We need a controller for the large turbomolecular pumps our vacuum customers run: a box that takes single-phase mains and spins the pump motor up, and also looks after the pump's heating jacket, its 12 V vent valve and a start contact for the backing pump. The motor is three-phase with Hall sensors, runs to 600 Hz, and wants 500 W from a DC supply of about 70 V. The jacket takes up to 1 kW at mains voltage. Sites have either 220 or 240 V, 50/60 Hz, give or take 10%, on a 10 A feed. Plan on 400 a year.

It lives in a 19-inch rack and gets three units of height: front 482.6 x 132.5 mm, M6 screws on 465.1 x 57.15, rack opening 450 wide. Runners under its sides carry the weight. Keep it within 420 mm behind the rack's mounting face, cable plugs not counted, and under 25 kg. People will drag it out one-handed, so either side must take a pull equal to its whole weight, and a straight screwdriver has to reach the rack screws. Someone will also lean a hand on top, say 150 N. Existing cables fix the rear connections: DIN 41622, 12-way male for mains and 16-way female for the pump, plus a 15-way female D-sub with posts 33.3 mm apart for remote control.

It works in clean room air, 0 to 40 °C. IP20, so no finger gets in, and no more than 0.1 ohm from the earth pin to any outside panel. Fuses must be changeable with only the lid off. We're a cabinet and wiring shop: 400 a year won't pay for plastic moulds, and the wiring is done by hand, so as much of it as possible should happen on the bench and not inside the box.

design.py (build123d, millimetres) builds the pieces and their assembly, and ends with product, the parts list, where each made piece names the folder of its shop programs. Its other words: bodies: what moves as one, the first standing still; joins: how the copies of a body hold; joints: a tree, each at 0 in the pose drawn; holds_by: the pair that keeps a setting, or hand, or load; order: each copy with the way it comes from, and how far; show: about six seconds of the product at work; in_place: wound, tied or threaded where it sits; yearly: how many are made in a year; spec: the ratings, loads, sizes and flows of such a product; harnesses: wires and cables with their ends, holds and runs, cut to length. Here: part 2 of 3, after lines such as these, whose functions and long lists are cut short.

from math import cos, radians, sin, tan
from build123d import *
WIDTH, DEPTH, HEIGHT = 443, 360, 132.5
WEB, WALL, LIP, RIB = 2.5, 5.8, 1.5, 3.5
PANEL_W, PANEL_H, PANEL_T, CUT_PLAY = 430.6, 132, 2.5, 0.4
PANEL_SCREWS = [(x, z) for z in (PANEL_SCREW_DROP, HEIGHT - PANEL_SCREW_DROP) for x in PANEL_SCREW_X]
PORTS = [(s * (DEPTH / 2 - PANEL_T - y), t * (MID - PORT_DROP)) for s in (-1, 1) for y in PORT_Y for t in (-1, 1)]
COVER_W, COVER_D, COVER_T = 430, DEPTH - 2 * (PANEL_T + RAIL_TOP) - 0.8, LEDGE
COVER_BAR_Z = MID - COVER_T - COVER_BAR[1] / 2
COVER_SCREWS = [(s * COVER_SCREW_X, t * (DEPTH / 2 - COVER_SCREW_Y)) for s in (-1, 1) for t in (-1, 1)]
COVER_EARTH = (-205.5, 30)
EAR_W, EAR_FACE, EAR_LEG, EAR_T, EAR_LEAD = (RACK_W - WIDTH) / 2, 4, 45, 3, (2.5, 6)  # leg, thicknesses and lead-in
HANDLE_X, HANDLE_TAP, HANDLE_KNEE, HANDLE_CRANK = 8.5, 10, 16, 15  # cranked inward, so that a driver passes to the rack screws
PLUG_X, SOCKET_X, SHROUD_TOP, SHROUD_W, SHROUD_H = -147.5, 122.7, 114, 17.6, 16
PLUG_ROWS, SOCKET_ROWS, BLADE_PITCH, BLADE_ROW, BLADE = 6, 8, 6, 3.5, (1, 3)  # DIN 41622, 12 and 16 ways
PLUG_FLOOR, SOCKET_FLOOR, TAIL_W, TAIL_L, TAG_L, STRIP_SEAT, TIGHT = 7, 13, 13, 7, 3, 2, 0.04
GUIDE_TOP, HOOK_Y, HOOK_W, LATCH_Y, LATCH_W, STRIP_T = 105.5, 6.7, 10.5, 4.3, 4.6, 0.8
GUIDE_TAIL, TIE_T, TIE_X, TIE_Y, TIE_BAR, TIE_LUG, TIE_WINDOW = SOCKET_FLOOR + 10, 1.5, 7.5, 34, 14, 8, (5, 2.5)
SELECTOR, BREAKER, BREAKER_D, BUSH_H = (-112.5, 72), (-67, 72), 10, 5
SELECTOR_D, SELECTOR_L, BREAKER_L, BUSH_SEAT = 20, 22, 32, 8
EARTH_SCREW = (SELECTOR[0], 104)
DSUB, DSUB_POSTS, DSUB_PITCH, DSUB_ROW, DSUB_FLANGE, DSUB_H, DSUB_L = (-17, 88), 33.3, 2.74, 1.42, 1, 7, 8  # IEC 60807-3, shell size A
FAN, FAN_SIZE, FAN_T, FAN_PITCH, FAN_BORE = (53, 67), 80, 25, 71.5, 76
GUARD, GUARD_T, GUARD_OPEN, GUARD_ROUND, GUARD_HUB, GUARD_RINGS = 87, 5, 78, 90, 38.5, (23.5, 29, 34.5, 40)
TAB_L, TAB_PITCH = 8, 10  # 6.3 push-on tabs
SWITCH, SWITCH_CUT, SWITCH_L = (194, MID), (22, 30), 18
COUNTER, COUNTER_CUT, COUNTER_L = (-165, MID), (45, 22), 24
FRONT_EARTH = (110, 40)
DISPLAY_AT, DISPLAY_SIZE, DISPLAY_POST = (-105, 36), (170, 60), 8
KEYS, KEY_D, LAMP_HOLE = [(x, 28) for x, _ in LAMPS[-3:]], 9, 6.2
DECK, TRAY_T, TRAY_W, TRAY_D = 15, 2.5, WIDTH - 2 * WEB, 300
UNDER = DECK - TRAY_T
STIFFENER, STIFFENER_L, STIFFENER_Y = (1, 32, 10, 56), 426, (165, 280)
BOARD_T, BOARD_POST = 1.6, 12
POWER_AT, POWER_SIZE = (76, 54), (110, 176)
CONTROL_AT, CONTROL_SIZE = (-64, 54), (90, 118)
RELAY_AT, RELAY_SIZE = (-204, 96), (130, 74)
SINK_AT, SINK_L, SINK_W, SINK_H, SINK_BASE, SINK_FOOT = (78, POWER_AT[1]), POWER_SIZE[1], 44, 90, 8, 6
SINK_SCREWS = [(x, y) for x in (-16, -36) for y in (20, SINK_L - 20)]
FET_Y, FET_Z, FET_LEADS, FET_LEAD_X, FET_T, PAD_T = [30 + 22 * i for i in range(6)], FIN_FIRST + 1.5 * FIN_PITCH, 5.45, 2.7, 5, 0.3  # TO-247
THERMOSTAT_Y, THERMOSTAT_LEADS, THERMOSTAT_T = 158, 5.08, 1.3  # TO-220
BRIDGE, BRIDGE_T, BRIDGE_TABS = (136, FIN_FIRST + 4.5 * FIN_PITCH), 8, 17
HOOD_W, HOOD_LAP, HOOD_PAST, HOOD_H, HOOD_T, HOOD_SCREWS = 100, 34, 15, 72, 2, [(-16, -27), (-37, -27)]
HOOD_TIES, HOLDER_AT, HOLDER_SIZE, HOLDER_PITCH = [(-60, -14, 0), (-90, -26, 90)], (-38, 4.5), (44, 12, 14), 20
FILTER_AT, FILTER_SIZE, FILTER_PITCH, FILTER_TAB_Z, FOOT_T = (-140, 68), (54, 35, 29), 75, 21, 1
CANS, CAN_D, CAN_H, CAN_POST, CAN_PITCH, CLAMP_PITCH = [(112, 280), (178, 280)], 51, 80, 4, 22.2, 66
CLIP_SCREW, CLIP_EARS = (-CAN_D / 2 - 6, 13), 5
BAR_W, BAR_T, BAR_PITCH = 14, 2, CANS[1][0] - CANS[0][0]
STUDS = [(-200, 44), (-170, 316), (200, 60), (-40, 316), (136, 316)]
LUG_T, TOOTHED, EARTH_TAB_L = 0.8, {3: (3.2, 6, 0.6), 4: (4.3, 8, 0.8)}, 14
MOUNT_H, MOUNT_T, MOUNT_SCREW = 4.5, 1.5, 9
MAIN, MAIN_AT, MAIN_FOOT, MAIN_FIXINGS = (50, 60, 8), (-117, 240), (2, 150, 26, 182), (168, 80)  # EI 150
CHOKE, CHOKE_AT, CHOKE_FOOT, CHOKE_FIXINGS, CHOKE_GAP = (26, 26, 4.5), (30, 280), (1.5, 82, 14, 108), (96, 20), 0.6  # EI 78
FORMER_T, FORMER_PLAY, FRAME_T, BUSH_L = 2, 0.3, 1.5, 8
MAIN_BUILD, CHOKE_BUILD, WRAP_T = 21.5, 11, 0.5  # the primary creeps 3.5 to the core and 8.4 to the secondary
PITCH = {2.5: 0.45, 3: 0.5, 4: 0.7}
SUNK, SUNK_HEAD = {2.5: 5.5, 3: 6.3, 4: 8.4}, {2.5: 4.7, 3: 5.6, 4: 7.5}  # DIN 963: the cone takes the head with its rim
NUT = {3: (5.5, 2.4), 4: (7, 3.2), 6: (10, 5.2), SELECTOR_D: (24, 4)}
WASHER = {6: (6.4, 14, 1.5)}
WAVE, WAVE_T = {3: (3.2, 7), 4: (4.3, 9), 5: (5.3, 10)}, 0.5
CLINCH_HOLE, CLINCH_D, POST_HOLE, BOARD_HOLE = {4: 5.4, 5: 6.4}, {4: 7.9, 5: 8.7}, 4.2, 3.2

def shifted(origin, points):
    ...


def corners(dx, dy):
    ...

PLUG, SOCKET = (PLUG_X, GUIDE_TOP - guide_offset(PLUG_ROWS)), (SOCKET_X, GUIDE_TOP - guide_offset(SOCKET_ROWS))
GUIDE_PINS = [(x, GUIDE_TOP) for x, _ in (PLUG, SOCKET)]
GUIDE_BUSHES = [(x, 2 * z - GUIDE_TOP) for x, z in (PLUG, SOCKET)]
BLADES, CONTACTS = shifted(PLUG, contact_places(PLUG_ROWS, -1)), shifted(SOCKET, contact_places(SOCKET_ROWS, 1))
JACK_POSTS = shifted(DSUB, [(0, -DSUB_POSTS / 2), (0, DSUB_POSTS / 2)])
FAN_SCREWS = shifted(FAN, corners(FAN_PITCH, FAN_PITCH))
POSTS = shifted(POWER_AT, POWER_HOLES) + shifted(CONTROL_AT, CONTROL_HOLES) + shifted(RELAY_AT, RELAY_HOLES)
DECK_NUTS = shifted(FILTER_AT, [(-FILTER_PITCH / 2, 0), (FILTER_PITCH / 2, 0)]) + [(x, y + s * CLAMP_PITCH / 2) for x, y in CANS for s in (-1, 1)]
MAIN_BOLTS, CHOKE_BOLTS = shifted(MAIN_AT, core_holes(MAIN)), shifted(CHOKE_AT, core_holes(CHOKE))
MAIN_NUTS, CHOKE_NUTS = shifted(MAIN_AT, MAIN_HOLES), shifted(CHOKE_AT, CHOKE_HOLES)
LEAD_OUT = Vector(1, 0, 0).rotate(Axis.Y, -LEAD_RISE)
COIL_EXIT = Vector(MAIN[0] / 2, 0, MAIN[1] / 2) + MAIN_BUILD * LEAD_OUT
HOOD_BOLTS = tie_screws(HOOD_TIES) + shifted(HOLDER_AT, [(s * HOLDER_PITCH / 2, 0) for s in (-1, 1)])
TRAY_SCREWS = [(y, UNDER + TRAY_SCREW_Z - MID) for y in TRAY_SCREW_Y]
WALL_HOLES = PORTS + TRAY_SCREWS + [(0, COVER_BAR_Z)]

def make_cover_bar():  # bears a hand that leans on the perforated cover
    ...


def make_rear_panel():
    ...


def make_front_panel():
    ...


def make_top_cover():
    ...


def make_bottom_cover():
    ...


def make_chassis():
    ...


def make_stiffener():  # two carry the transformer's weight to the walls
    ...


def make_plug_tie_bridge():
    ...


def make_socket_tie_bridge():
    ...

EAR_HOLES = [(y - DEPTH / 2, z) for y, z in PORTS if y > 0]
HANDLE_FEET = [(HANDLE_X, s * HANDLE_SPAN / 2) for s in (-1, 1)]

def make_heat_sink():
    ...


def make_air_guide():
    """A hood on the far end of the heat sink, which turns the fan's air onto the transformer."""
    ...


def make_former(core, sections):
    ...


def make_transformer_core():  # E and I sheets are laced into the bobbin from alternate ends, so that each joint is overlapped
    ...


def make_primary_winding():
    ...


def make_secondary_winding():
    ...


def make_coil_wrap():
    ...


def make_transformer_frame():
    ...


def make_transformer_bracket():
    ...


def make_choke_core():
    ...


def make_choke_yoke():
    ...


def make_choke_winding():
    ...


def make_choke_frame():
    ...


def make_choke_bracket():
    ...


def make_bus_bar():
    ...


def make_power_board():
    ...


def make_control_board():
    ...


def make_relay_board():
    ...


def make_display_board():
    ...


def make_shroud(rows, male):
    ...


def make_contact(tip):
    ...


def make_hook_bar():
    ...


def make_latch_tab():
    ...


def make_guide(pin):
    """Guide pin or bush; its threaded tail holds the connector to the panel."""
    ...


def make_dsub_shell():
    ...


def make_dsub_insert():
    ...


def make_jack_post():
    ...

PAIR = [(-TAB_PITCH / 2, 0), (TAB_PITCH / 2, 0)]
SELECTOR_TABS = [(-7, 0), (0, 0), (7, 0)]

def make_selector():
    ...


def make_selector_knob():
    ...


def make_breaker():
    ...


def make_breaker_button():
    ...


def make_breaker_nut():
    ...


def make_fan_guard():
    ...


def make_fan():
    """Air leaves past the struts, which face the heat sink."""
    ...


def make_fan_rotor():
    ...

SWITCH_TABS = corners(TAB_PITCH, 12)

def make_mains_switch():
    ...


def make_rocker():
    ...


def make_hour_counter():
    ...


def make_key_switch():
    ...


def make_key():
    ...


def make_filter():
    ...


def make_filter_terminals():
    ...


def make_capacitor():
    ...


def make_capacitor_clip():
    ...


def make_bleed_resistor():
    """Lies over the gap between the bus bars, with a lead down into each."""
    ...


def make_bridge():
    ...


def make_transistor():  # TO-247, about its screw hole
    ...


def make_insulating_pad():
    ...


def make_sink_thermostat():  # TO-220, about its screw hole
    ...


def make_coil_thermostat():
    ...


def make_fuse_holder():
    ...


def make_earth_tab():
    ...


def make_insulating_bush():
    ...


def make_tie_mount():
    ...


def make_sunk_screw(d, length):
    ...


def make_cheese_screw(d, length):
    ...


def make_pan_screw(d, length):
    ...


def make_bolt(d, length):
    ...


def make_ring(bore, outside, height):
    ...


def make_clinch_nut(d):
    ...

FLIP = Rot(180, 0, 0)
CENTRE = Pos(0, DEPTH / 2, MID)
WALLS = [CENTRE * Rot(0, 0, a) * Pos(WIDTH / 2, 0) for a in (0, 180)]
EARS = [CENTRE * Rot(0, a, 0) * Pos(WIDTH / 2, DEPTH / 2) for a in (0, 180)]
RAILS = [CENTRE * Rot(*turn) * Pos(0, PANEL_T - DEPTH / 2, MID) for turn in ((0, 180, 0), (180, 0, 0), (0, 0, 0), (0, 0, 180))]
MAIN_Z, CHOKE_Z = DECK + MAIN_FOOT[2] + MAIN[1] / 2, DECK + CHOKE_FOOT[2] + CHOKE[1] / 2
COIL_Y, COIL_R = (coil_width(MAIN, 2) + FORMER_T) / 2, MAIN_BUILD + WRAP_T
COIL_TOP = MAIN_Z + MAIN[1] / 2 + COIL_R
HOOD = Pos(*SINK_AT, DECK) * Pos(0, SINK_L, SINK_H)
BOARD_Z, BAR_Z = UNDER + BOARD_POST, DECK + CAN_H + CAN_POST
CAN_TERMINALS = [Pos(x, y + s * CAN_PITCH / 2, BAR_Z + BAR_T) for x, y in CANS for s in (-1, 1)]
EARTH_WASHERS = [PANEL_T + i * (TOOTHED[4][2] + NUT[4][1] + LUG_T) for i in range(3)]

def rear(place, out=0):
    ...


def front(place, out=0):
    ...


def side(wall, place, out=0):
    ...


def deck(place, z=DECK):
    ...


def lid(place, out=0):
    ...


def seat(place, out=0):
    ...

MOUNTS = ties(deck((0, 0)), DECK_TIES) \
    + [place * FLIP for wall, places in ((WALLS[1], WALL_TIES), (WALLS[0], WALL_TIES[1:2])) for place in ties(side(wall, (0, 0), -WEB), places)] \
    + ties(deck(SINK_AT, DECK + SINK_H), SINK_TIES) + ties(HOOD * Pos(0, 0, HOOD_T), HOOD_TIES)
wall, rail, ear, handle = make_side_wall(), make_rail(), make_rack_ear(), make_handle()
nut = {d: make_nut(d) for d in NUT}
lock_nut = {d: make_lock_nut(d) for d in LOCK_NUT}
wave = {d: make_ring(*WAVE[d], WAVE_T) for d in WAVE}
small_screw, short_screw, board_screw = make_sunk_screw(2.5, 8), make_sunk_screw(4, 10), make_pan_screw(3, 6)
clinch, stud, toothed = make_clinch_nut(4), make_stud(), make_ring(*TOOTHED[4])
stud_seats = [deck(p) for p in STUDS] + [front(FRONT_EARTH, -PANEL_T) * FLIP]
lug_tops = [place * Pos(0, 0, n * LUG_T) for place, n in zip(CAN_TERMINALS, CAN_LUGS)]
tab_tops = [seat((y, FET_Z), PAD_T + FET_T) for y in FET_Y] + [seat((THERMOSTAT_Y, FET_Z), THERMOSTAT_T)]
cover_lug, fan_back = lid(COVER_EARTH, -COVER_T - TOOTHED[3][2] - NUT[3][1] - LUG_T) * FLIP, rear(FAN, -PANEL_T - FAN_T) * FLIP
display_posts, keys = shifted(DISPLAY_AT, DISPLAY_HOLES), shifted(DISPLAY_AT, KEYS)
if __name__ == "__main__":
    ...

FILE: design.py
    main_top, choke_top = MAIN_Z + MAIN[1] / 2 + FRAME_T, CHOKE_Z + CHOKE[1] / 2 + FRAME_T
    main_under, choke_under = [DECK + height - t for t, _, height, _ in (MAIN_FOOT, CHOKE_FOOT)]
    assembly = Compound(children=[
        deck((0, DEPTH / 2), UNDER) * make_chassis(),  # Chassis-1
        *[deck((0, y), UNDER) * FLIP * Rot(0, 0, 90) * make_stiffener() for y in STIFFENER_Y],  # Stiffener
        *[place * wall for place in WALLS],  # Side wall
        *[place * rail for place in RAILS],  # Rail
        CENTRE * Pos(0, 0, COVER_BAR_Z) * make_cover_bar(),  # Cover bar-1
        *[place * ear for place in EARS],  # Rack ear
        *[place * rear((HANDLE_X, 0)) * FLIP * handle for place in EARS],  # Handle
        *[place * rear(p, EAR_FACE) * make_sunk_screw(4, 12) for place in EARS for p in HANDLE_FEET],  # Handle screw
        *[side(w, p, EAR_T) * make_sunk_screw(4, 20) for w in EARS for p in EAR_HOLES],  # Ear screw
        *[side(w, p) * make_sunk_screw(4, 16) for w, ports in zip(WALLS, (PORTS[:4], PORTS[4:])) for p in ports],  # Rail screw
        *[side(w, WALL_HOLES[-1]) * make_sunk_screw(4, 16) for w in WALLS],  # Rail screw
        *[side(w, p) * short_screw for w in WALLS for p in TRAY_SCREWS],  # Chassis screw
        *[side(w, p, -WEB - TRAY_T) * FLIP * clinch for w in WALLS for p in TRAY_SCREWS],  # Clinch nut
        *[deck(p, UNDER) * FLIP * clinch for p in DECK_NUTS + CHOKE_NUTS],  # Clinch nut
        *[deck(p, UNDER) * FLIP * make_clinch_nut(5) for p in MAIN_NUTS],  # Large clinch nut
        *[deck(p, UNDER) * make_ring(3, POST_HOLE, BOARD_POST) for p in POSTS],  # Standoff
        *[deck(p, UNDER) * stud for p in STUDS],  # Earth stud
        front(FRONT_EARTH) * FLIP * stud,  # Earth stud
        *[place * Pos(0, 0, LUG_T) * toothed for place in stud_seats],  # Toothed washer
        *[place * Pos(0, 0, LUG_T + TOOTHED[4][2]) * nut[4] for place in stud_seats],  # Earth nut
        lid((0, 0), -COVER_T) * make_top_cover(),  # Top cover-1
        *[lid(p) * small_screw for p in COVER_SCREWS],  # Cover screw
        *[place * make_ring(*TOOTHED[3]) for place in (lid(COVER_EARTH, -COVER_T) * FLIP, cover_lug)],  # Cover toothed washer
        lid(COVER_EARTH) * make_sunk_screw(3, 10),  # Cover earth screw-1
        *[place * Pos(0, 0, TOOTHED[3][2]) * nut[3] for place in (lid(COVER_EARTH, -COVER_T) * FLIP, cover_lug)],  # Cover earth nut
        cover_lug * FLIP * make_earth_tab(),  # Cover earth tab-1
        Pos(0, DEPTH / 2) * FLIP * make_bottom_cover(),  # Bottom cover-1
        *[Pos(x, y + DEPTH / 2) * FLIP * small_screw for x, y in COVER_SCREWS],  # Bottom screw

        rear((0, 0)) * make_rear_panel(),  # Rear panel-1
        *[face(p) * small_screw for face in (rear, front) for p in PANEL_SCREWS],  # Panel screw
        rear(PLUG) * make_shroud(PLUG_ROWS, True),  # Mains plug-1
        *[rear(p) * make_contact(SHROUD_H - 0.5) for p in BLADES],  # Plug blade
        rear(SOCKET) * make_shroud(SOCKET_ROWS, False),  # Pump socket-1
        *[rear(p) * make_contact(PLUG_FLOOR) for p in CONTACTS],  # Socket contact
        *[rear((x, z + HOOK_Y), STRIP_SEAT) * make_hook_bar() for x, z in GUIDE_PINS],  # Hook bar
        *[rear((x, z - LATCH_Y), STRIP_SEAT) * make_latch_tab() for x, z in GUIDE_BUSHES],  # Latch tab
        *[rear(p, SOCKET_FLOOR) * make_guide(True) for p in GUIDE_PINS],  # Guide pin
        *[rear(p, SOCKET_FLOOR) * make_guide(False) for p in GUIDE_BUSHES],  # Guide bush
        rear(DSUB) * make_dsub_shell(),  # Interface shell-1
        rear(DSUB) * make_dsub_insert(),  # Interface socket-1
        *[rear(p, DSUB_FLANGE) * make_jack_post() for p in JACK_POSTS],  # Jack post
        rear(PLUG, -PANEL_T) * FLIP * make_plug_tie_bridge(),  # Plug tie bridge-1
        rear(SOCKET, -PANEL_T) * FLIP * make_socket_tie_bridge(),  # Socket tie bridge-1
        *[rear(p, -PANEL_T - TIE_T) * FLIP * lock_nut[3] for p in GUIDE_PINS + GUIDE_BUSHES],  # Connector nut
        *[rear(p, -PANEL_T) * FLIP * lock_nut[3] for p in JACK_POSTS],  # Connector nut
        rear(SELECTOR) * make_selector(),  # Voltage selector-1
        rear(SELECTOR) * make_selector_knob(),  # Selector knob-1
        rear(SELECTOR, -PANEL_T) * FLIP * nut[SELECTOR_D],  # Selector nut-1
        rear(BREAKER) * make_breaker(),  # Breaker-1
        rear(BREAKER, -BUSH_SEAT) * make_ring(8.2, BREAKER_D, BUSH_SEAT + BUSH_H),  # Breaker bush-1
        rear(BREAKER) * make_breaker_button(),  # Breaker button-1
        rear(BREAKER) * make_breaker_nut(),  # Breaker nut-1
        rear(EARTH_SCREW) * make_cheese_screw(4, 20),  # Earth screw-1
        *[rear(EARTH_SCREW, -y) * FLIP * toothed for y in EARTH_WASHERS],  # Toothed washer
        *[rear(EARTH_SCREW, -y - TOOTHED[4][2]) * FLIP * nut[4] for y in EARTH_WASHERS],  # Earth nut
        rear(FAN) * make_fan_guard(),  # Fan guard-1
        fan_back * make_fan(),  # Fan-1
        fan_back * Pos(0, 0, -13.5) * make_fan_rotor(),  # Fan rotor-1
        *[rear(p, GUARD_T) * make_sunk_screw(4, 40) for p in FAN_SCREWS],  # Fan screw
        *[rear(p, -PANEL_T - FAN_T) * FLIP * lock_nut[4] for p in FAN_SCREWS],  # Fan nut

        front((0, 0)) * make_front_panel(),  # Front panel-1
        front(SWITCH) * make_mains_switch(),  # Mains switch-1
        front(SWITCH) * make_rocker(),  # Rocker-1
        front(COUNTER) * make_hour_counter(),  # Hour counter-1
        *[front(p) * FLIP * make_ring(3, POST_HOLE, DISPLAY_POST) for p in display_posts],  # Display standoff
        front(DISPLAY_AT, -DISPLAY_POST - BOARD_T) * make_display_board(),  # Display board-1
        *[front(p, -DISPLAY_POST - BOARD_T) * FLIP * board_screw for p in display_posts],  # Display screw
        *[front(p, -DISPLAY_POST) * make_key_switch() for p in keys],  # Key switch
        *[front(p, -DISPLAY_POST) * make_key() for p in keys],  # Key

        deck(MAIN_AT, MAIN_Z) * make_transformer_core(),  # Transformer core-1
        deck(MAIN_AT, MAIN_Z) * make_former(MAIN, 2),  # Transformer bobbin-1
        deck(MAIN_AT, MAIN_Z) * Pos(0, -COIL_Y) * make_primary_winding(),  # Primary winding-1
        deck(MAIN_AT, MAIN_Z) * Pos(0, COIL_Y) * make_secondary_winding(),  # Secondary winding-1
        *[deck(MAIN_AT, MAIN_Z) * Rot(0, 0, a) * Pos(0, COIL_Y) * make_coil_wrap() for a in (180, 0)],  # Coil wrap
        deck(MAIN_AT, COIL_TOP) * Pos(0, -COIL_Y) * make_coil_thermostat(),  # Thermal cut-out-1
        deck(MAIN_AT, COIL_TOP) * Pos(0, COIL_Y) * make_coil_thermostat(),  # Coil thermostat-1
        deck(MAIN_AT) * make_transformer_bracket(),  # Transformer bracket-1
        deck(MAIN_AT, main_top - FRAME_T) * make_transformer_frame(),  # Transformer frame-1
        *[deck(p, z) * Rot(a, 0, 0) * make_insulating_bush() for z, a in ((main_under, 180), (main_top, 0)) for p in MAIN_BOLTS],  # Insulating bush
        *[deck(p, main_under - WASHER[6][2]) * FLIP * make_bolt(6, 80) for p in MAIN_BOLTS],  # Transformer bolt
        *[deck(p, main_top + WASHER[6][2]) * lock_nut[6] for p in MAIN_BOLTS],  # Transformer nut
        *[deck(p, DECK + MAIN_FOOT[0]) * wave[5] for p in MAIN_NUTS],  # Transformer washer
        *[deck(p, DECK + MAIN_FOOT[0] + WAVE_T) * make_pan_screw(5, 10) for p in MAIN_NUTS],  # Transformer screw
        deck(CHOKE_AT, CHOKE_Z) * make_choke_core(),  # Choke core-1
        deck(CHOKE_AT, CHOKE_Z) * make_choke_yoke(),  # Choke yoke-1
        deck(CHOKE_AT, CHOKE_Z) * make_former(CHOKE, 1),  # Choke bobbin-1
        deck(CHOKE_AT, CHOKE_Z) * make_choke_winding(),  # Choke winding-1
        deck(CHOKE_AT) * make_choke_bracket(),  # Choke bracket-1
        deck(CHOKE_AT, choke_top - FRAME_T) * make_choke_frame(),  # Choke frame-1
        *[deck(p, choke_under) * FLIP * make_bolt(4, 40) for p in CHOKE_BOLTS],  # Choke bolt
        *[deck(p, choke_top) * lock_nut[4] for p in CHOKE_BOLTS],  # Choke nut
        deck(FILTER_AT) * make_filter(),  # Mains filter-1
        deck(FILTER_AT) * make_filter_terminals(),  # Filter terminals-1
        *[deck(p) * make_capacitor_clip() for p in CANS],  # Capacitor clip
        *[deck(p) * rear(CLIP_SCREW, CLIP_EARS / 2) * make_pan_screw(3, 10) for p in CANS],  # Clip screw
        *[deck(p) * rear(CLIP_SCREW, -CLIP_EARS / 2) * FLIP * lock_nut[3] for p in CANS],  # Clip nut
        *[deck(p, DECK + FOOT_T) * make_pan_screw(4, 8) for p in DECK_NUTS],  # Deck screw
        *[deck(p, DECK + CHOKE_FOOT[0]) * make_pan_screw(4, 8) for p in CHOKE_NUTS],  # Deck screw
        *[deck(p) * make_capacitor() for p in CANS],  # Capacitor
        *[place * Pos(BAR_PITCH / 2, 0, -BAR_T) * make_bus_bar() for place in CAN_TERMINALS[:2]],  # Bus bar
        CAN_TERMINALS[0] * Pos(BAR_PITCH / 2, CAN_PITCH / 2) * make_bleed_resistor(),  # Bleed resistor-1
        *[place * wave[5] for place in lug_tops],  # Terminal washer
        *[place * Pos(0, 0, WAVE_T) * make_pan_screw(5, 10) for place in lug_tops],  # Terminal screw

        deck(SINK_AT) * make_heat_sink(),  # Heat sink-1
        *[deck(p, UNDER) * FLIP * make_pan_screw(4, 8) for p in shifted(SINK_AT, SINK_SCREWS)],  # Sink screw
        *[seat((y, FET_Z)) * make_insulating_pad() for y in FET_Y],  # Insulating pad
        *[seat((y, FET_Z), PAD_T) * make_transistor() for y in FET_Y],  # Transistor
        *[place * wave[3] for place in tab_tops],  # Spring washer
        *[place * Pos(0, 0, WAVE_T) * make_pan_screw(3, 12) for place in tab_tops[:-1]],  # Transistor screw
        seat((THERMOSTAT_Y, FET_Z)) * make_sink_thermostat(),  # Sink thermostat-1
        tab_tops[-1] * Pos(0, 0, WAVE_T) * make_pan_screw(3, 8),  # Thermostat screw-1
        seat(BRIDGE) * make_bridge(),  # Bridge rectifier-1
        seat(BRIDGE, BRIDGE_T) * wave[4],  # Bridge washer-1
        seat(BRIDGE, BRIDGE_T + WAVE_T) * make_pan_screw(4, 16),  # Bridge screw-1
        HOOD * make_air_guide(),  # Air guide-1
        *[HOOD * Pos(*p, HOOD_T) * board_screw for p in HOOD_SCREWS],  # Air guide screw
        HOOD * Pos(*HOLDER_AT, HOOD_T) * make_fuse_holder(),  # Secondary fuse-1
        *[HOOD * Pos(*p, HOOD_T + MOUNT_T) * make_pan_screw(3, 10) for p in HOOD_BOLTS],  # Holder screw
        *[HOOD * Pos(*p) * FLIP * lock_nut[3] for p in HOOD_BOLTS],  # Holder nut
        deck(POWER_AT, BOARD_Z) * make_power_board(),  # Power board-1
        deck(CONTROL_AT, BOARD_Z) * make_control_board(),  # Control board-1
        deck(RELAY_AT, BOARD_Z) * make_relay_board(),  # Relay board-1
        *[deck(p, BOARD_Z + BOARD_T) * board_screw for p in POSTS],  # Board screw
        *[place * make_tie_mount() for place in MOUNTS],  # Tie mount
        *[place * Pos(MOUNT_SCREW, 0, MOUNT_T) * make_pan_screw(3, 4) for place in MOUNTS[:-len(HOOD_TIES)]],  # Mount screw
    ])

# ---- Wiring

X, Y, Z, NX, NY, NZ = [1, 0, 0], [0, 1, 0], [0, 0, 1], [-1, 0, 0], [0, -1, 0], [0, 0, -1]
MAINS_V, MAINS_A, PRIMARY_A, HEATER_A, SECONDARY_A, LINK_V, LINK_A = 230, 8.7, 3.6, 5, 11.5, 70, 8
# The choke lies ahead of both cans and widens the charging pulses, so LINK_A takes only SECONDARY_A from the transformer.
# LINK_V holds at LINK_A on a tap's own voltage. Unloaded the link has 102 V at 10% more, and 111 V with 264 V on the 220 V tap.

# Nets on the boards' connectors, from pin 1
DRIVE = "+12V GND PWM_U PWM_V PWM_W ON_U ON_V ON_W HEALTHY CURRENT VOLTAGE SINK_HOT".split()
SENSORS = "PUMP_5V GND HALL_U HALL_V HALL_W PUMP_TEMP PUMP_CODE VENT".split()
REMOTE = "START STANDBY INTERLOCK IN_COM READY FAULT OUT_COM TXD RXD GND".split()
DISPLAY = "+5V GND DATA CLOCK LATCH KEY1 KEY2 KEY3".split()
RELAYS = "+12V GND HEAT_ON FORE_ON".split()


def xyz(place):
    return [round(v, 2) for v in place.position]


def header(name, ref):
    return {"board": f"{name} board-1", "ref": ref}


def terminal(name, ref):
    return {**header(name, ref), "keyed": "coding keys"}


def end(on, by, out, *places, **more):
    """Wire ends on one copy, pin 1 first."""
    pins = [xyz(p) for p in places]
    return {"on": on, "by": by, "out": out, "at": [sum(v) / len(pins) for v in zip(*pins)], "pins": dict(enumerate(pins, 1)), **more}


def tags(on, places, *numbers):
    return end(on, "solder", Y, *[rear(places[n - 1], -TAIL_L - TAG_L) for n in numbers])


def lug(on, place, out, axis=Z, d=4, **more):
    return end(on, f"ring M{d}", out, place, row=axis, **more)


def tie(number, along, lift):
    return {"tie": f"Tie mount-{number}", "at": xyz(MOUNTS[number - 1] * Pos(0, 0, MOUNT_H + lift)), "along": along}


def rung(name, connector, z, lift):
    return {"tie": f"{name} tie bridge-1", "at": xyz(rear(connector, -TIE_Y) * Pos(lift - TIE_X, z)), "along": Y}


def lead(name, a, b, way, wires, **holds):
    """A harness between two ends, pin for pin."""
    return {"name": name, "after": "Panel screw-12", "ends": {"a": a, "b": b}, "holds": holds,
            "runs": [{"via": ["a", *way, "b"], **({"cover": "ties"} if len(wires) > 2 else {})}],
            "wires": [[net, f"a.{i}", f"b.{i}", size, amps] for i, (net, size, amps) in enumerate(wires, 1)]}


def on_bench(harness):
    """Soldered, sleeved and tied on the loose rear panel; its other ends and ties follow in the case."""
    later = {key: {name: place if name in ("a", "rung") else {"after": "Panel screw-12", **place} for name, place in harness[key].items()}
             for key in ("ends", "holds")}
    return {**harness, **later, "after": "Connector nut-6"}


def sleeved(length):
    """From the solder tags to the rung; each tag has a shrink sleeve of its own."""
    return {"via": ["a", length, "rung"], "cover": "shrink"}


def tag_lead(name, a, tied, b, way, wires, **holds):
    harness = lead(name, a, b, way, wires, rung=tied, **holds)
    return on_bench({**harness, "runs": [sleeved(27 if wires is EARTH else 23), {**harness["runs"][0], "via": ["rung", *way, "b"]}]})


def signals(nets, amps=0.1):
    colours = {"+12V": "orange", "+5V": "red", "PUMP_5V": "red", "VENT": "white", "GND": "black"}
    return [(net, f"AWG26 {colours.get(net, 'grey')}", amps if net in colours else 0.02) for net in nets]


LIVE, NEUTRAL, EARTH = "1.5 mm2 brown", "1.5 mm2 blue", [("PE", "1.5 mm2 green-yellow", 0)]


def coil_leads(on, s, offsets):
    return end(on, "lead", [s * LEAD_OUT.X, 0, LEAD_OUT.Z], *[deck(MAIN_AT, MAIN_Z) * Pos(s * COIL_EXIT.X, s * COIL_Y + y, COIL_EXIT.Z) for y in offsets])


def switch_leads(on, s):
    return end(on, "lead", [s, 0, 0], *[deck(MAIN_AT, COIL_TOP) * Pos(10 * s, s * COIL_Y + y, 2) for y in (-1.5, 1.5)])


def fuse_tab(s):
    return end("Secondary fuse-1", "spade 6.3", [s, 0, 0], HOOD * Pos(*HOLDER_AT, HOOD_T) * Pos(s * (HOLDER_SIZE[0] / 2 + TAB_L), 0, HOLDER_SIZE[2] / 2))


def filter_tabs(s):
    return end("Filter terminals-1", "spade 6.3", [s, 0, 0],
               *[deck(FILTER_AT) * Pos(s * (FILTER_SIZE[0] / 2 + TAB_L), y, FILTER_TAB_Z) for y in (-TAB_PITCH, TAB_PITCH)])


def can_lugs(number, out):
    return {name: lug(f"Bus bar-{i + 1}", CAN_TERMINALS[2 * number - 2 + i], out, d=5) for i, name in enumerate(("plus", "minus"))}


harnesses = [
    on_bench({"name": "Mains inlet",
              "ends": {"a": tags("Mains plug-1", BLADES, 7, 1), "filter": filter_tabs(1),
                       "breaker": end("Breaker-1", "spade 6.3", Y, *[rear(p, -BREAKER_L - TAB_L) for p in shifted(BREAKER, PAIR)])},
              "holds": {"rung": rung("Plug", PLUG, -15, 3.3), "y": {"at": [-78, 86, 62], "along": NX}},
              "runs": [sleeved(23), ["filter", 42, "y"], ["breaker", 40, "y"], ["y", 105, [-108, 80, 68], [-143, 58, 67], "rung"]],
              "wires": [["L", "a.1", "breaker.1", LIVE, MAINS_A], ["L_GUARDED", "breaker.2", "filter.1", LIVE, MAINS_A],
                        ["N", "a.2", "filter.2", NEUTRAL, MAINS_A]]}),
    {"name": "Mains", "after": "Panel screw-12",
     "ends": {"filter": filter_tabs(-1), "board": terminal("Relay", "J1"),
              "switch": end("Mains switch-1", "spade 6.3", NY, *[front(p, -SWITCH_L - TAB_L) for p in shifted(SWITCH, SWITCH_TABS)])},
     "holds": {"y": {"at": [-205, 115, 66], "along": Y}, "t1": tie(5, Y, 4), "t2": tie(6, Y, 4)},
     "runs": [["filter", 70, [-206, 82, 50], "y"], ["board", 32, "y"], {"via": ["y", 37, "t1", 123, "t2", 58, "switch"], "cover": "ties"}],
     "wires": [["L_FILTERED", "filter.1", "switch.1", LIVE, MAINS_A], ["N_FILTERED", "filter.2", "switch.3", NEUTRAL, MAINS_A],
               ["L_ON", "switch.2", "board.1", LIVE, MAINS_A], ["N_ON", "switch.4", "board.2", NEUTRAL, MAINS_A]]},
    {"name": "Primary", "after": "Panel screw-12",  # the thermal cut-out lies in the live wire, ahead of both taps
     "ends": {"board": terminal("Relay", "J2"), "coil": coil_leads("Primary winding-1", -1, (-4, 0, 4)), "cutout": switch_leads("Thermal cut-out-1", -1),
              "selector": end("Voltage selector-1", "spade 6.3", Y, *[rear(p, -SELECTOR_L - TAB_L) for p in shifted(SELECTOR, SELECTOR_TABS)])},
     "holds": {"y": {"at": [-175, 125, 92], "along": Y}, "t": tie(7, Y, 3.3), "y2": {"at": [-188, 219, 113], "along": X}},
     "runs": [["board", 54, "y"], ["selector", 120, [-125, 80, 88], "y"], {"via": ["y", 66, "t", 65, [-206, 205, 108], "y2"], "cover": "ties"},
              ["y2", 28, "coil"], ["y2", 70, [-155, 222, 124], "cutout"]],
     "wires": [["N_ON", "board.1", "coil.1", "0.75 mm2 blue", PRIMARY_A], ["L_PRI", "board.2", "cutout.1", "0.75 mm2 brown", PRIMARY_A],
               ["L_COOL", "cutout.2", "selector.2", "0.75 mm2 brown", PRIMARY_A],
               ["TAP_220", "selector.1", "coil.2", "0.75 mm2 grey", PRIMARY_A], ["TAP_240", "selector.3", "coil.3", "0.75 mm2 black", PRIMARY_A]]},
    lead("Secondary", coil_leads("Secondary winding-1", 1, [3]), fuse_tab(-1), [80, [-40, 250, 116]], [("AC1", "2.5 mm2 yellow", SECONDARY_A)]),
    {"name": "Rectifier", "after": "Panel screw-12",  # the bridge has its AC tabs on one diagonal, plus and minus on the other
     "ends": {"coil": coil_leads("Secondary winding-1", 1, [-3]), "fuse": fuse_tab(1), **can_lugs(1, NX),
              "choke": end("Choke winding-1", "lead", Z, *[deck(CHOKE_AT, CHOKE_Z + CHOKE[1] / 2 + CHOKE_BUILD) * Pos(0, y) for y in (-3, 3)]),
              "bridge": end("Bridge rectifier-1", "spade 6.3", X, *[seat(p, BRIDGE_T + TAB_L) for p in shifted(BRIDGE, corners(BRIDGE_TABS, BRIDGE_TABS))])},
     "holds": {"t": tie(13, X, 2.2), "y": {"at": [136, 218, 84], "along": Y}, "y2": {"at": [108, 232, 112], "along": X},
               "y3": {"at": [78, 256, 86], "along": NX}},
     "runs": [["coil", 105, "t", 94, "y2"], ["fuse", 26, "y2"], ["y2", 64, [136, 241, 102], "y"], ["bridge", 45, "y"], ["y", 80, [120, 242, 78], "y3"],
              ["y3", 75, [60, 264, 98], "plus"], ["y3", 85, [60, 278, 96], "minus"], ["y3", 75, [40, 270, 90], "choke"]],
     "wires": [["AC_FUSED", "fuse.1", "bridge.1", "2.5 mm2 yellow", SECONDARY_A], ["AC2", "coil.1", "bridge.4", "2.5 mm2 yellow", SECONDARY_A],
               ["RAW", "bridge.2", "choke.1", "2.5 mm2 orange", SECONDARY_A], ["LINK", "choke.2", "plus.1", "2.5 mm2 red", SECONDARY_A],
               ["GND", "bridge.3", "minus.1", "2.5 mm2 black", SECONDARY_A]]},
    {"name": "Link", "after": "Panel screw-12", "ends": {**can_lugs(2, X), "board": terminal("Power", "J1")},
     "holds": {"y": {"at": [207, 248, 102], "along": NY}},
     "runs": [["plus", 31, "y"], ["minus", 58, [212, 278, 104], "y"], ["y", 85, [185, 226, 90], "board"]],
     "wires": [["LINK", "plus.1", "board.1", "1.5 mm2 red", LINK_A], ["GND", "minus.1", "board.2", "1.5 mm2 black", LINK_A]]},
    # Mains has the lowest two contacts of the pump socket; 2 and 10 stay empty, which leaves 7.5 of creepage to the low voltage
    tag_lead("Heater", tags("Pump socket-1", CONTACTS, 1, 9), rung("Socket", SOCKET, -21, 2.7), terminal("Relay", "J3"),
             [75, [112, 48, 38], [95, 45, 23], "t2", 111, "t1", 71, "t0", 130, [-132, 43, 40], [-130, 70, 52], [-128, 92, 72]],
             [("N_ON", "0.75 mm2 blue", HEATER_A), ("HEATER", "0.75 mm2 brown", HEATER_A)],
             t0=tie(4, NX, 2.8), t1=tie(1, NX, 2.8), t2=tie(2, NX, 2.8)),
    tag_lead("Pump earth", tags("Pump socket-1", CONTACTS, 11), rung("Socket", SOCKET, -15, 2), lug("Earth stud-3", deck(STUDS[2]), NY),
             [125, [135, 50, 56], [175, 36, 45], [198, 36, 32]], EARTH),
    tag_lead("Motor", tags("Pump socket-1", CONTACTS, 3, 4, 12), rung("Socket", SOCKET, -3, 3.5), terminal("Power", "J2"),
             [130, [140, 56, 70], [195, 60, 68], "t", 95, [190, 135, 70]], [(net, "1.5 mm2 black", LINK_A) for net in "UVW"], t=tie(10, Y, 3.5)),
    tag_lead("Sensors", tags("Pump socket-1", CONTACTS, 6, 7, 8, 13, 14, 15, 16, 5), rung("Socket", SOCKET, 15, 2.2), header("Control", "J2"),
             [90, [105, 62, 102], "t", 115, [16, 74, 95]], signals(SENSORS, 0.2), t=tie(11, NX, 2.3)),
    tag_lead("Backing pump", tags("Mains plug-1", BLADES, 4, 10), rung("Plug", PLUG, 3, 2.7), terminal("Relay", "J4"),
             [140, [-135, 62, 94], [-100, 90, 94]], [(net, "0.75 mm2 violet", 1) for net in ("FORE_A", "FORE_B")]),
    tag_lead("Inlet earth", tags("Mains plug-1", BLADES, 6), rung("Plug", PLUG, 15, 1.8),
             lug("Earth screw-1", rear(EARTH_SCREW, LUG_T - EARTH_WASHERS[1]), X, Y), [115, [-135, 52, 104], [-90, 24, 106]], EARTH),
    lead("Chassis earth", lug("Earth screw-1", rear(EARTH_SCREW, LUG_T - EARTH_WASHERS[2]), NX, Y, after="Earth nut-8"),
         lug("Earth stud-1", deck(STUDS[0]), X), [170, [-155, 14, 116], [-182, 16, 85], [-170, 38, 34]], EARTH),
    lead("Cover earth", lug("Earth stud-2", deck(STUDS[1]), NX),
         end("Cover earth tab-1", "spade 6.3", Y, lid(COVER_EARTH, -COVER_T - TOOTHED[3][2] - NUT[3][1] - LUG_T / 2) * Pos(0, EARTH_TAB_L), row=X),
         [85, [-206, 300, 38], "t1", 105, [-202, 228, 56], [-202, 222, 88], "t2", 115, [-208, 292, 114]], EARTH, t1=tie(9, NY, 1.8), t2=tie(8, Y, 1.8)),
    lead("Front earth", lug("Earth stud-4", deck(STUDS[3]), NX), lug("Earth stud-6", front(FRONT_EARTH, -PANEL_T), Z, NY),
         [110, [-75, 320, 35], [-105, 340, 66]], EARTH),
    lead("Link earth", lug("Capacitor-1", CAN_TERMINALS[1] * Pos(0, 0, LUG_T), Y, d=5), lug("Earth stud-5", deck(STUDS[4]), X),
         [130, [125, 322, 90], [162, 322, 42]], [("GND>PE", *EARTH[0][1:])]),
    lead("Drive", header("Control", "J1"), header("Power", "J3"), [115, [16, 126, 95], "t", 135, [108, 85, 90]], signals(DRIVE, 0.5), t=tie(12, X, 2.7)),
    on_bench(lead("Remote", end("Interface socket-1", "solder", Y, *[rear(DSUB, -DSUB_L) * Pos(s * DSUB_ROW, (i - 2.25 + s / 4) * DSUB_PITCH)
                                                                     for s in (-1, 1) for i in range(5)]),
                  header("Control", "J3"), [95, [-28, 50, 75]], signals(REMOTE))),
    lead("Display", header("Control", "J4"), header("Display", "J1"), [80, [-5, 182, 50], "t", 140, [-24, 260, 30], [-24, 312, 40]],
         signals(DISPLAY), t=tie(3, Y, 2.4)),
    lead("Relays", header("Control", "J5"), header("Relay", "J5"), [125, [-100, 158, 60]], signals(RELAYS)),
    lead("Coil thermostat", header("Control", "J6"), switch_leads("Coil thermostat-1", 1),
         [105, [-20, 175, 95], "t", 130, [-22, 228, 123], [-60, 254, 124]], signals(["COIL_HOT", "GND"]), t=tie(14, Y, 1.4)),
    lead("Fan", header("Power", "J4"), end("Fan-1", "lead", X, *[rear(FAN, -y) * Pos(FAN_SIZE / 2, -28) for y in (19, 21)]),
         [110, [158, 42, 46], [135, 20, 36]], signals(["+12V", "GND"], 0.2)),
    # stays within the front panel and is fitted there on the bench
    {**lead("Hour counter", header("Display", "J2"), end("Hour counter-1", "lead", NY, *[front(COUNTER, -COUNTER_L) * Pos(0, z) for z in (-2, 2)]),
            [85, [132, 320, 66]], signals(["+5V", "HOURS"])), "after": "Display screw-5"},
]

# ---- Product


def made(name, material, finish):
    return {name: {"folder": name.lower().replace(" ", "_"), "material": material, "finish": finish}}


def unit(bought, finish, grams, **more):
    return {"bought": bought, "finish": finish, "grams": grams, **more}


def thread(d, start, end, male=True, pitch=None):
    return [{"male": male, "d": d, "pitch": pitch or PITCH[d], "from": [0, 0, start], "to": [0, 0, end]}]


def sunk(d, length):
    return {"bought": f"slotted countersunk screw DIN 963 M{d}x{length}", "material": "steel", "finish": "zinc steel",
            "threads": thread(d, (d - SUNK[d]) / 2, -length)}


def copies(name, last, first=1):
    return [f"{name}-{i}" for i in range(first, last + 1)]


def put(what, way, travel=40):
    return {"put": [what] if isinstance(what, str) else what, "from": way, "travel": travel}


def group(name, first, *steps):
    return {"group": name, "steps": [{"put": [first]}, *steps]}


def wound(*windings):
    return [{"put": [w], "in_place": "wound"} for w in windings]


SHEET, PROFILE, STEEL, CORE = "aluminium 5052-H32", "aluminium 6063-T6", "galvanised steel DX51D", "electrical steel M400-50A"
GREY, BLACK = "#a9aca8 paint", "black plastic"
PLUG_UNIT, SOCKET_UNIT = "DIN 41622 male blade connector 12-way 250 V 10 A in panel shroud", "DIN 41622 female connector 16-way 250 V 10 A in panel shroud"
DSUB_UNIT, FAN_UNIT = "D-sub 15 female socket, solder cups", "axial fan 80 x 80 x 25, 12 V 2 W"
SELECTOR_UNIT, BREAKER_UNIT = "voltage selector switch 220/240 V 6.3 A with detent", "thermal circuit breaker 250 V 10 A, push to reset"
FILTER_UNIT = "mains filter 250 V 10 A with varistor"
SWITCH_UNIT, KEY_UNIT = "two-pole snap-in rocker switch 250 V 16 A", "key switch 12 x 12 with return spring, 24 V 50 mA"

product = {
    "name": "Turbomolecular pump controller",
    "yearly": 400,
    "pieces": {
        **made("Side wall", PROFILE, "aluminium"), **made("Rail", PROFILE, "aluminium"), **made("Rack ear", PROFILE, "aluminium"),
        **made("Cover bar", PROFILE, "aluminium"), **made("Handle", "stainless steel 304", "stainless steel"),
        **made("Rear panel", SHEET, GREY), **made("Front panel", SHEET, GREY), **made("Top cover", SHEET, "aluminium"),
        **made("Bottom cover", SHEET, "aluminium"), **made("Chassis", STEEL, "zinc steel"), **made("Stiffener", STEEL, "zinc steel"),
        **made("Plug tie bridge", STEEL, "zinc steel"), **made("Socket tie bridge", STEEL, "zinc steel"), **made("Air guide", SHEET, "aluminium"),
        **made("Heat sink", PROFILE, "aluminium"), **made("Bus bar", "copper ETP", "tin"),
        **made("Transformer core", CORE, "steel"), **made("Coil wrap", "insulation winding", "yellow plastic"),
        **made("Primary winding", "copper winding", "copper"), **made("Secondary winding", "copper winding", "copper"),
        **made("Choke core", CORE, "steel"), **made("Choke yoke", CORE, "steel"),
        **made("Choke winding", "copper winding", "copper"),
        **made("Transformer frame", STEEL, "zinc steel"), **made("Choke frame", STEEL, "zinc steel"),
        **made("Transformer bracket", STEEL, "zinc steel"), **made("Choke bracket", STEEL, "zinc steel"),
        **made("Power board", "FR4", "green plastic"), **made("Control board", "FR4", "green plastic"),
        **made("Relay board", "FR4", "green plastic"), **made("Display board", "FR4", "green plastic"),
        "Mains plug": unit(PLUG_UNIT, BLACK, 22), "Plug blade": unit(PLUG_UNIT, "nickel", 0.6),
        "Pump socket": unit(SOCKET_UNIT, BLACK, 32), "Socket contact": unit(SOCKET_UNIT, "nickel", 0.5),
        "Hook bar": unit("hood hook for DIN 41622 shroud", "nickel", 1), "Latch tab": unit("hood latch for DIN 41622 shroud", "nickel", 0.7),
        "Guide pin": unit("guide pin M3 for DIN 41622", "nickel", 2, threads=thread(3, -10, -GUIDE_TAIL)),
        "Guide bush": unit("guide bush M3 for DIN 41622", "nickel", 2, threads=thread(3, -10, -GUIDE_TAIL)),
        "Interface shell": unit(DSUB_UNIT, "brass", 5), "Interface socket": unit(DSUB_UNIT, BLACK, 5),
        "Jack post": unit("D-sub screw post, M3 tail", "nickel", 1, threads=thread(3, 0, -8)),
        "Voltage selector": unit(SELECTOR_UNIT, BLACK, 12, threads=thread(SELECTOR_D, -2, -10, pitch=1)),
        "Selector knob": unit(SELECTOR_UNIT, BLACK, 2),
        "Selector nut": unit("panel nut M20x1", BLACK, 1, threads=thread(SELECTOR_D, 0, 4, False, 1)),
        "Breaker bush": unit(BREAKER_UNIT, "nickel", 3, threads=thread(BREAKER_D, BUSH_SEAT + BUSH_H, BUSH_SEAT - 2, pitch=0.75)),
        "Breaker": unit(BREAKER_UNIT, BLACK, 17), "Breaker button": unit(BREAKER_UNIT, BLACK, 1),
        "Breaker nut": unit("round panel nut M10x0.75", "nickel", 1, threads=thread(BREAKER_D, 0, 2.5, False, 0.75)),
        "Fan": unit(FAN_UNIT, BLACK, 55), "Fan rotor": unit(FAN_UNIT, BLACK, 30),
        "Fan guard": unit("plastic finger guard for 80 mm fan", BLACK, 18),
        "Mains switch": unit(SWITCH_UNIT, BLACK, 12), "Rocker": unit(SWITCH_UNIT, "green plastic", 2),
        "Key switch": unit(KEY_UNIT, BLACK, 1), "Key": unit(KEY_UNIT, "dark grey plastic", 0.5),
        "Hour counter": unit("snap-in hour counter 5 V 0.05 W, with leads", BLACK, 35),
        "Mains filter": unit(FILTER_UNIT, "tin", 90), "Filter terminals": unit(FILTER_UNIT, BLACK, 30),
        "Transformer bobbin": unit("two-section coil former EI 150, PA6-GF30 V0", "ivory plastic", 100),
        "Choke bobbin": unit("coil former EI 78, PA6-GF30 V0", "ivory plastic", 18),
        "Coil thermostat": unit("thermal switch, opens at 90 C, with leads", "white plastic", 3),
        "Thermal cut-out": unit("thermal cut-out 250 V 6.3 A, opens at 120 C, self-holding, insulated, with leads", "white plastic", 3),
        "Secondary fuse": unit("covered chassis fuse holder 6.3 x 32 with 6.3 tabs, fuse T15A 250 V", BLACK, 14),
        "Sink thermostat": unit("thermal switch TO-220, opens at 60 C", BLACK, 2),
        "Capacitor": unit("electrolytic capacitor 4700 uF 160 V, screw terminals", "#1d3f8f plastic", 220, threads=[
            {"male": False, "d": 5, "pitch": 0.8, "from": [0, y, CAN_H + CAN_POST], "to": [0, y, CAN_H + CAN_POST - 10]} for y in (-CAN_PITCH / 2, CAN_PITCH / 2)]),
        "Capacitor clip": unit("capacitor ring clip for 51 mm can", "zinc steel", 25),
        "Bleed resistor": unit("wirewound resistor 2200 ohm 5% 10 W, ceramic case, axial leads", "white plastic", 10),
        "Bridge rectifier": unit("bridge rectifier GBPC3504, 400 V 35 A", BLACK, 18),
        "Transistor": unit("MOSFET IRFP4668 TO-247, 200 V", BLACK, 6),
        "Insulating pad": unit("self-adhesive insulating thermal pad for TO-247", "grey rubber", 0.3),
        "Tie mount": unit("screw-down cable tie mount 19 x 9.5, PA66", "white plastic", 1),
        "Cover earth tab": unit("push-on tab 6.3 x 0.8 with M3 eye", "tin", 0.7, material="brass"),
        "Panel screw": sunk(2.5, 8), "Bottom screw": sunk(2.5, 8), "Handle screw": sunk(4, 12), "Chassis screw": sunk(4, 10),

        "Cover screw": sunk(2.5, 8), "Cover earth screw": sunk(3, 10),
        "Rail screw": sunk(4, 16), "Ear screw": sunk(4, 20), "Fan screw": sunk(4, 40),
        "Earth screw": unit("slotted cheese head screw ISO 1207 M4x20", "zinc steel", 2, material="steel", threads=thread(4, 0, -20)),
        "Toothed washer": unit("toothed lock washer DIN 6798 M4", "zinc steel", 0.2, material="steel"),
        "Cover toothed washer": unit("toothed lock washer DIN 6798 M3", "zinc steel", 0.1, material="steel"),
        "Insulating bush": unit("flanged insulating bush M6, PPS-GF40", BLACK, 0.5),  # keeps bolts and frames from forming a shorted turn
        **{name: {"bought": standard, "finish": "zinc steel"} for standard, names in {
            "ISO7045 M3x10": ["Clip screw", "Holder screw"],
            "ISO7045 M3x4": ["Mount screw"], "ISO7045 M3x6": ["Board screw", "Display screw", "Air guide screw"],
            "ISO7045 M3x8": ["Thermostat screw"], "ISO7045 M3x12": ["Transistor screw"],
            "ISO7045 M4x8": ["Deck screw", "Sink screw"], "ISO7045 M4x16": ["Bridge screw"], "ISO7045 M5x10": ["Terminal screw", "Transformer screw"],
            "ISO4017 M4x40": ["Choke bolt"], "ISO4017 M6x80": ["Transformer bolt"],  # the longer is sold as DIN 933
            "ISO4032 M3": ["Cover earth nut"], "ISO4032 M4": ["Earth nut"],
            "ISO10511 M3": ["Connector nut", "Clip nut", "Holder nut"], "ISO10511 M4": ["Fan nut", "Choke nut"], "ISO7040 M6": ["Transformer nut"],
            "DIN137 M3": ["Spring washer"], "DIN137 M4": ["Bridge washer"], "DIN137 M5": ["Terminal washer", "Transformer washer"],
            "CLINCH M4": ["Clinch nut"], "CLINCH M5": ["Large clinch nut"],
            "STUD M4x10": ["Earth stud"], "STANDOFF M3x12": ["Standoff"], "STANDOFF M3x8": ["Display standoff"],
        }.items() for name in names},
    },
    "bodies": {"case": ["Chassis-1"], "rotor": ["Fan rotor-1"], "knob": ["Selector knob-1"], "button": ["Breaker button-1"],
               "rocker": ["Rocker-1"], "start key": ["Key-1"], "standby key": ["Key-2"], "heater key": ["Key-3"]},
    "joins": [
        *[[c, "Chassis-1", "press"] for c in copies("Clinch nut", 14) + copies("Large clinch nut", 4) + copies("Standoff", len(POSTS)) + copies("Earth stud", 5)],
        *[[c, "Chassis-1", "weld"] for c in copies("Stiffener", 2)],  # spot welds along both brims, about 40 apart
        *[[c, "Front panel-1", "press"] for c in copies("Display standoff", 5) + ["Earth stud-6"]],
        # hooks, latches, contacts and the breaker's bush come barbed or moulded into their bought units
        *[[f"{part}-{i}", shroud, "press"] for part in ("Hook bar", "Latch tab") for i, shroud in ((1, "Mains plug-1"), (2, "Pump socket-1"))],
        *[[c, "Mains plug-1", "press"] for c in copies("Plug blade", len(BLADES))],
        *[[c, "Pump socket-1", "press"] for c in copies("Socket contact", len(CONTACTS))],
        ["Breaker bush-1", "Breaker-1", "press"],
        ["Mains switch-1", "Front panel-1", "snap"], ["Hour counter-1", "Front panel-1", "snap"],
        *[[c, "Display board-1", "solder"] for c in copies("Key switch", 3)],
        *[[c, "Power board-1", "solder"] for c in copies("Transistor", 6) + ["Sink thermostat-1"]],
        *[["Bleed resistor-1", c, "solder"] for c in copies("Bus bar", 2)],
        *[[c, "Heat sink-1", "glue"] for c in copies("Insulating pad", 6)],  # the adhesive only places them, the screws hold them
        ["Choke yoke-1", "Choke core-1", "glue"],
        *[[c, "Transformer bobbin-1", "glue"] for c in ("Primary winding-1", "Secondary winding-1", "Transformer core-1")],
        *[[c, "Choke bobbin-1", "glue"] for c in ("Choke winding-1", "Choke core-1")],
        ["Coil wrap-1", "Primary winding-1", "glue"], ["Coil wrap-2", "Secondary winding-1", "glue"],
        ["Thermal cut-out-1", "Coil wrap-1", "glue"], ["Coil thermostat-1", "Coil wrap-2", "glue"],
        *[[f"Capacitor clip-{i}", f"Capacitor-{i}", "clamp"] for i in (1, 2)],
    ],
    "joints": [
        {"name": "fan", "type": "hinge", "on": "case", "moves": "rotor", "at": rear(FAN, -16).position, "axis": NY},
        {"name": "voltage", "type": "hinge", "on": "case", "moves": "knob", "at": rear(SELECTOR).position, "axis": NY, "range": [0, 90],
         "holds_by": ["Voltage selector-1", "Selector knob-1"]},
        {"name": "reset", "type": "slide", "on": "case", "moves": "button", "at": rear(BREAKER).position, "axis": Y, "range": [0, 3]},
        {"name": "mains", "type": "hinge", "on": "case", "moves": "rocker", "at": front(SWITCH).position, "axis": X, "range": [0, 18],
         "holds_by": ["Mains switch-1", "Rocker-1"]},
        *[{"name": name, "type": "slide", "on": "case", "moves": f"{name} key", "at": front(p).position, "axis": NY, "range": [0, 1]}
          for name, p in zip(("start", "standby", "heater"), shifted(DISPLAY_AT, KEYS))],
    ],
    "harnesses": harnesses,
    "order": [
        {"put": ["Chassis-1"]},
        put(copies("Clinch nut", 3), NX), put(copies("Clinch nut", 6, 4), X), put(copies("Clinch nut", 14, 7) + copies("Large clinch nut", 4), NZ),
        put(copies("Standoff", len(POSTS)) + copies("Earth stud", 5), NZ), put(copies("Stiffener", 2), NZ),
        put(copies("Tie mount", 4), Z), put(copies("Mount screw", 4), Z),
        # board, sink and transistors are all screwed tight before the leads are soldered, from above, so that none is strained
        put("Power board-1", Z), put(copies("Board screw", 5), Z),
        group("sink", "Heat sink-1", put(copies("Insulating pad", 6), X), put(copies("Tie mount", 12, 11), Z), put(copies("Mount screw", 12, 11), Z)),
        {"put": ["@sink"], "path": [[-5, 0, 0], [0, 0, 110]]}, put(copies("Sink screw", 4), NZ),
        put(copies("Transistor", 6) + ["Sink thermostat-1"], Z, 100), put("Bridge rectifier-1", X),
        put(copies("Spring washer", 7) + ["Bridge washer-1"], X), put(copies("Transistor screw", 6) + ["Thermostat screw-1", "Bridge screw-1"], X),
        # the rails set the width of the case; the tray's flanges are drawn to the walls after them
        group("right wall", "Side wall-1", put("Tie mount-10", NX), put("Mount screw-10", NX)),
        group("left wall", "Side wall-2", put(copies("Tie mount", 9, 5), X), put(copies("Mount screw", 9, 5), X)),
        *[group(f"ear {i}", f"Rack ear-{i}", put(f"Handle-{i}", Y), put(copies("Handle screw", 2 * i, 2 * i - 1), NY, 60)) for i in (1, 2)],
        put("@right wall", X), put(copies("Chassis screw", 3), X), put(["Rail-1", "Rail-3"], NY, 60), put(copies("Rail screw", 4), X),
        put(["Rail-2", "Rail-4"], Y, 60), put("@ear 1", X), put(copies("Ear screw", 4), X),
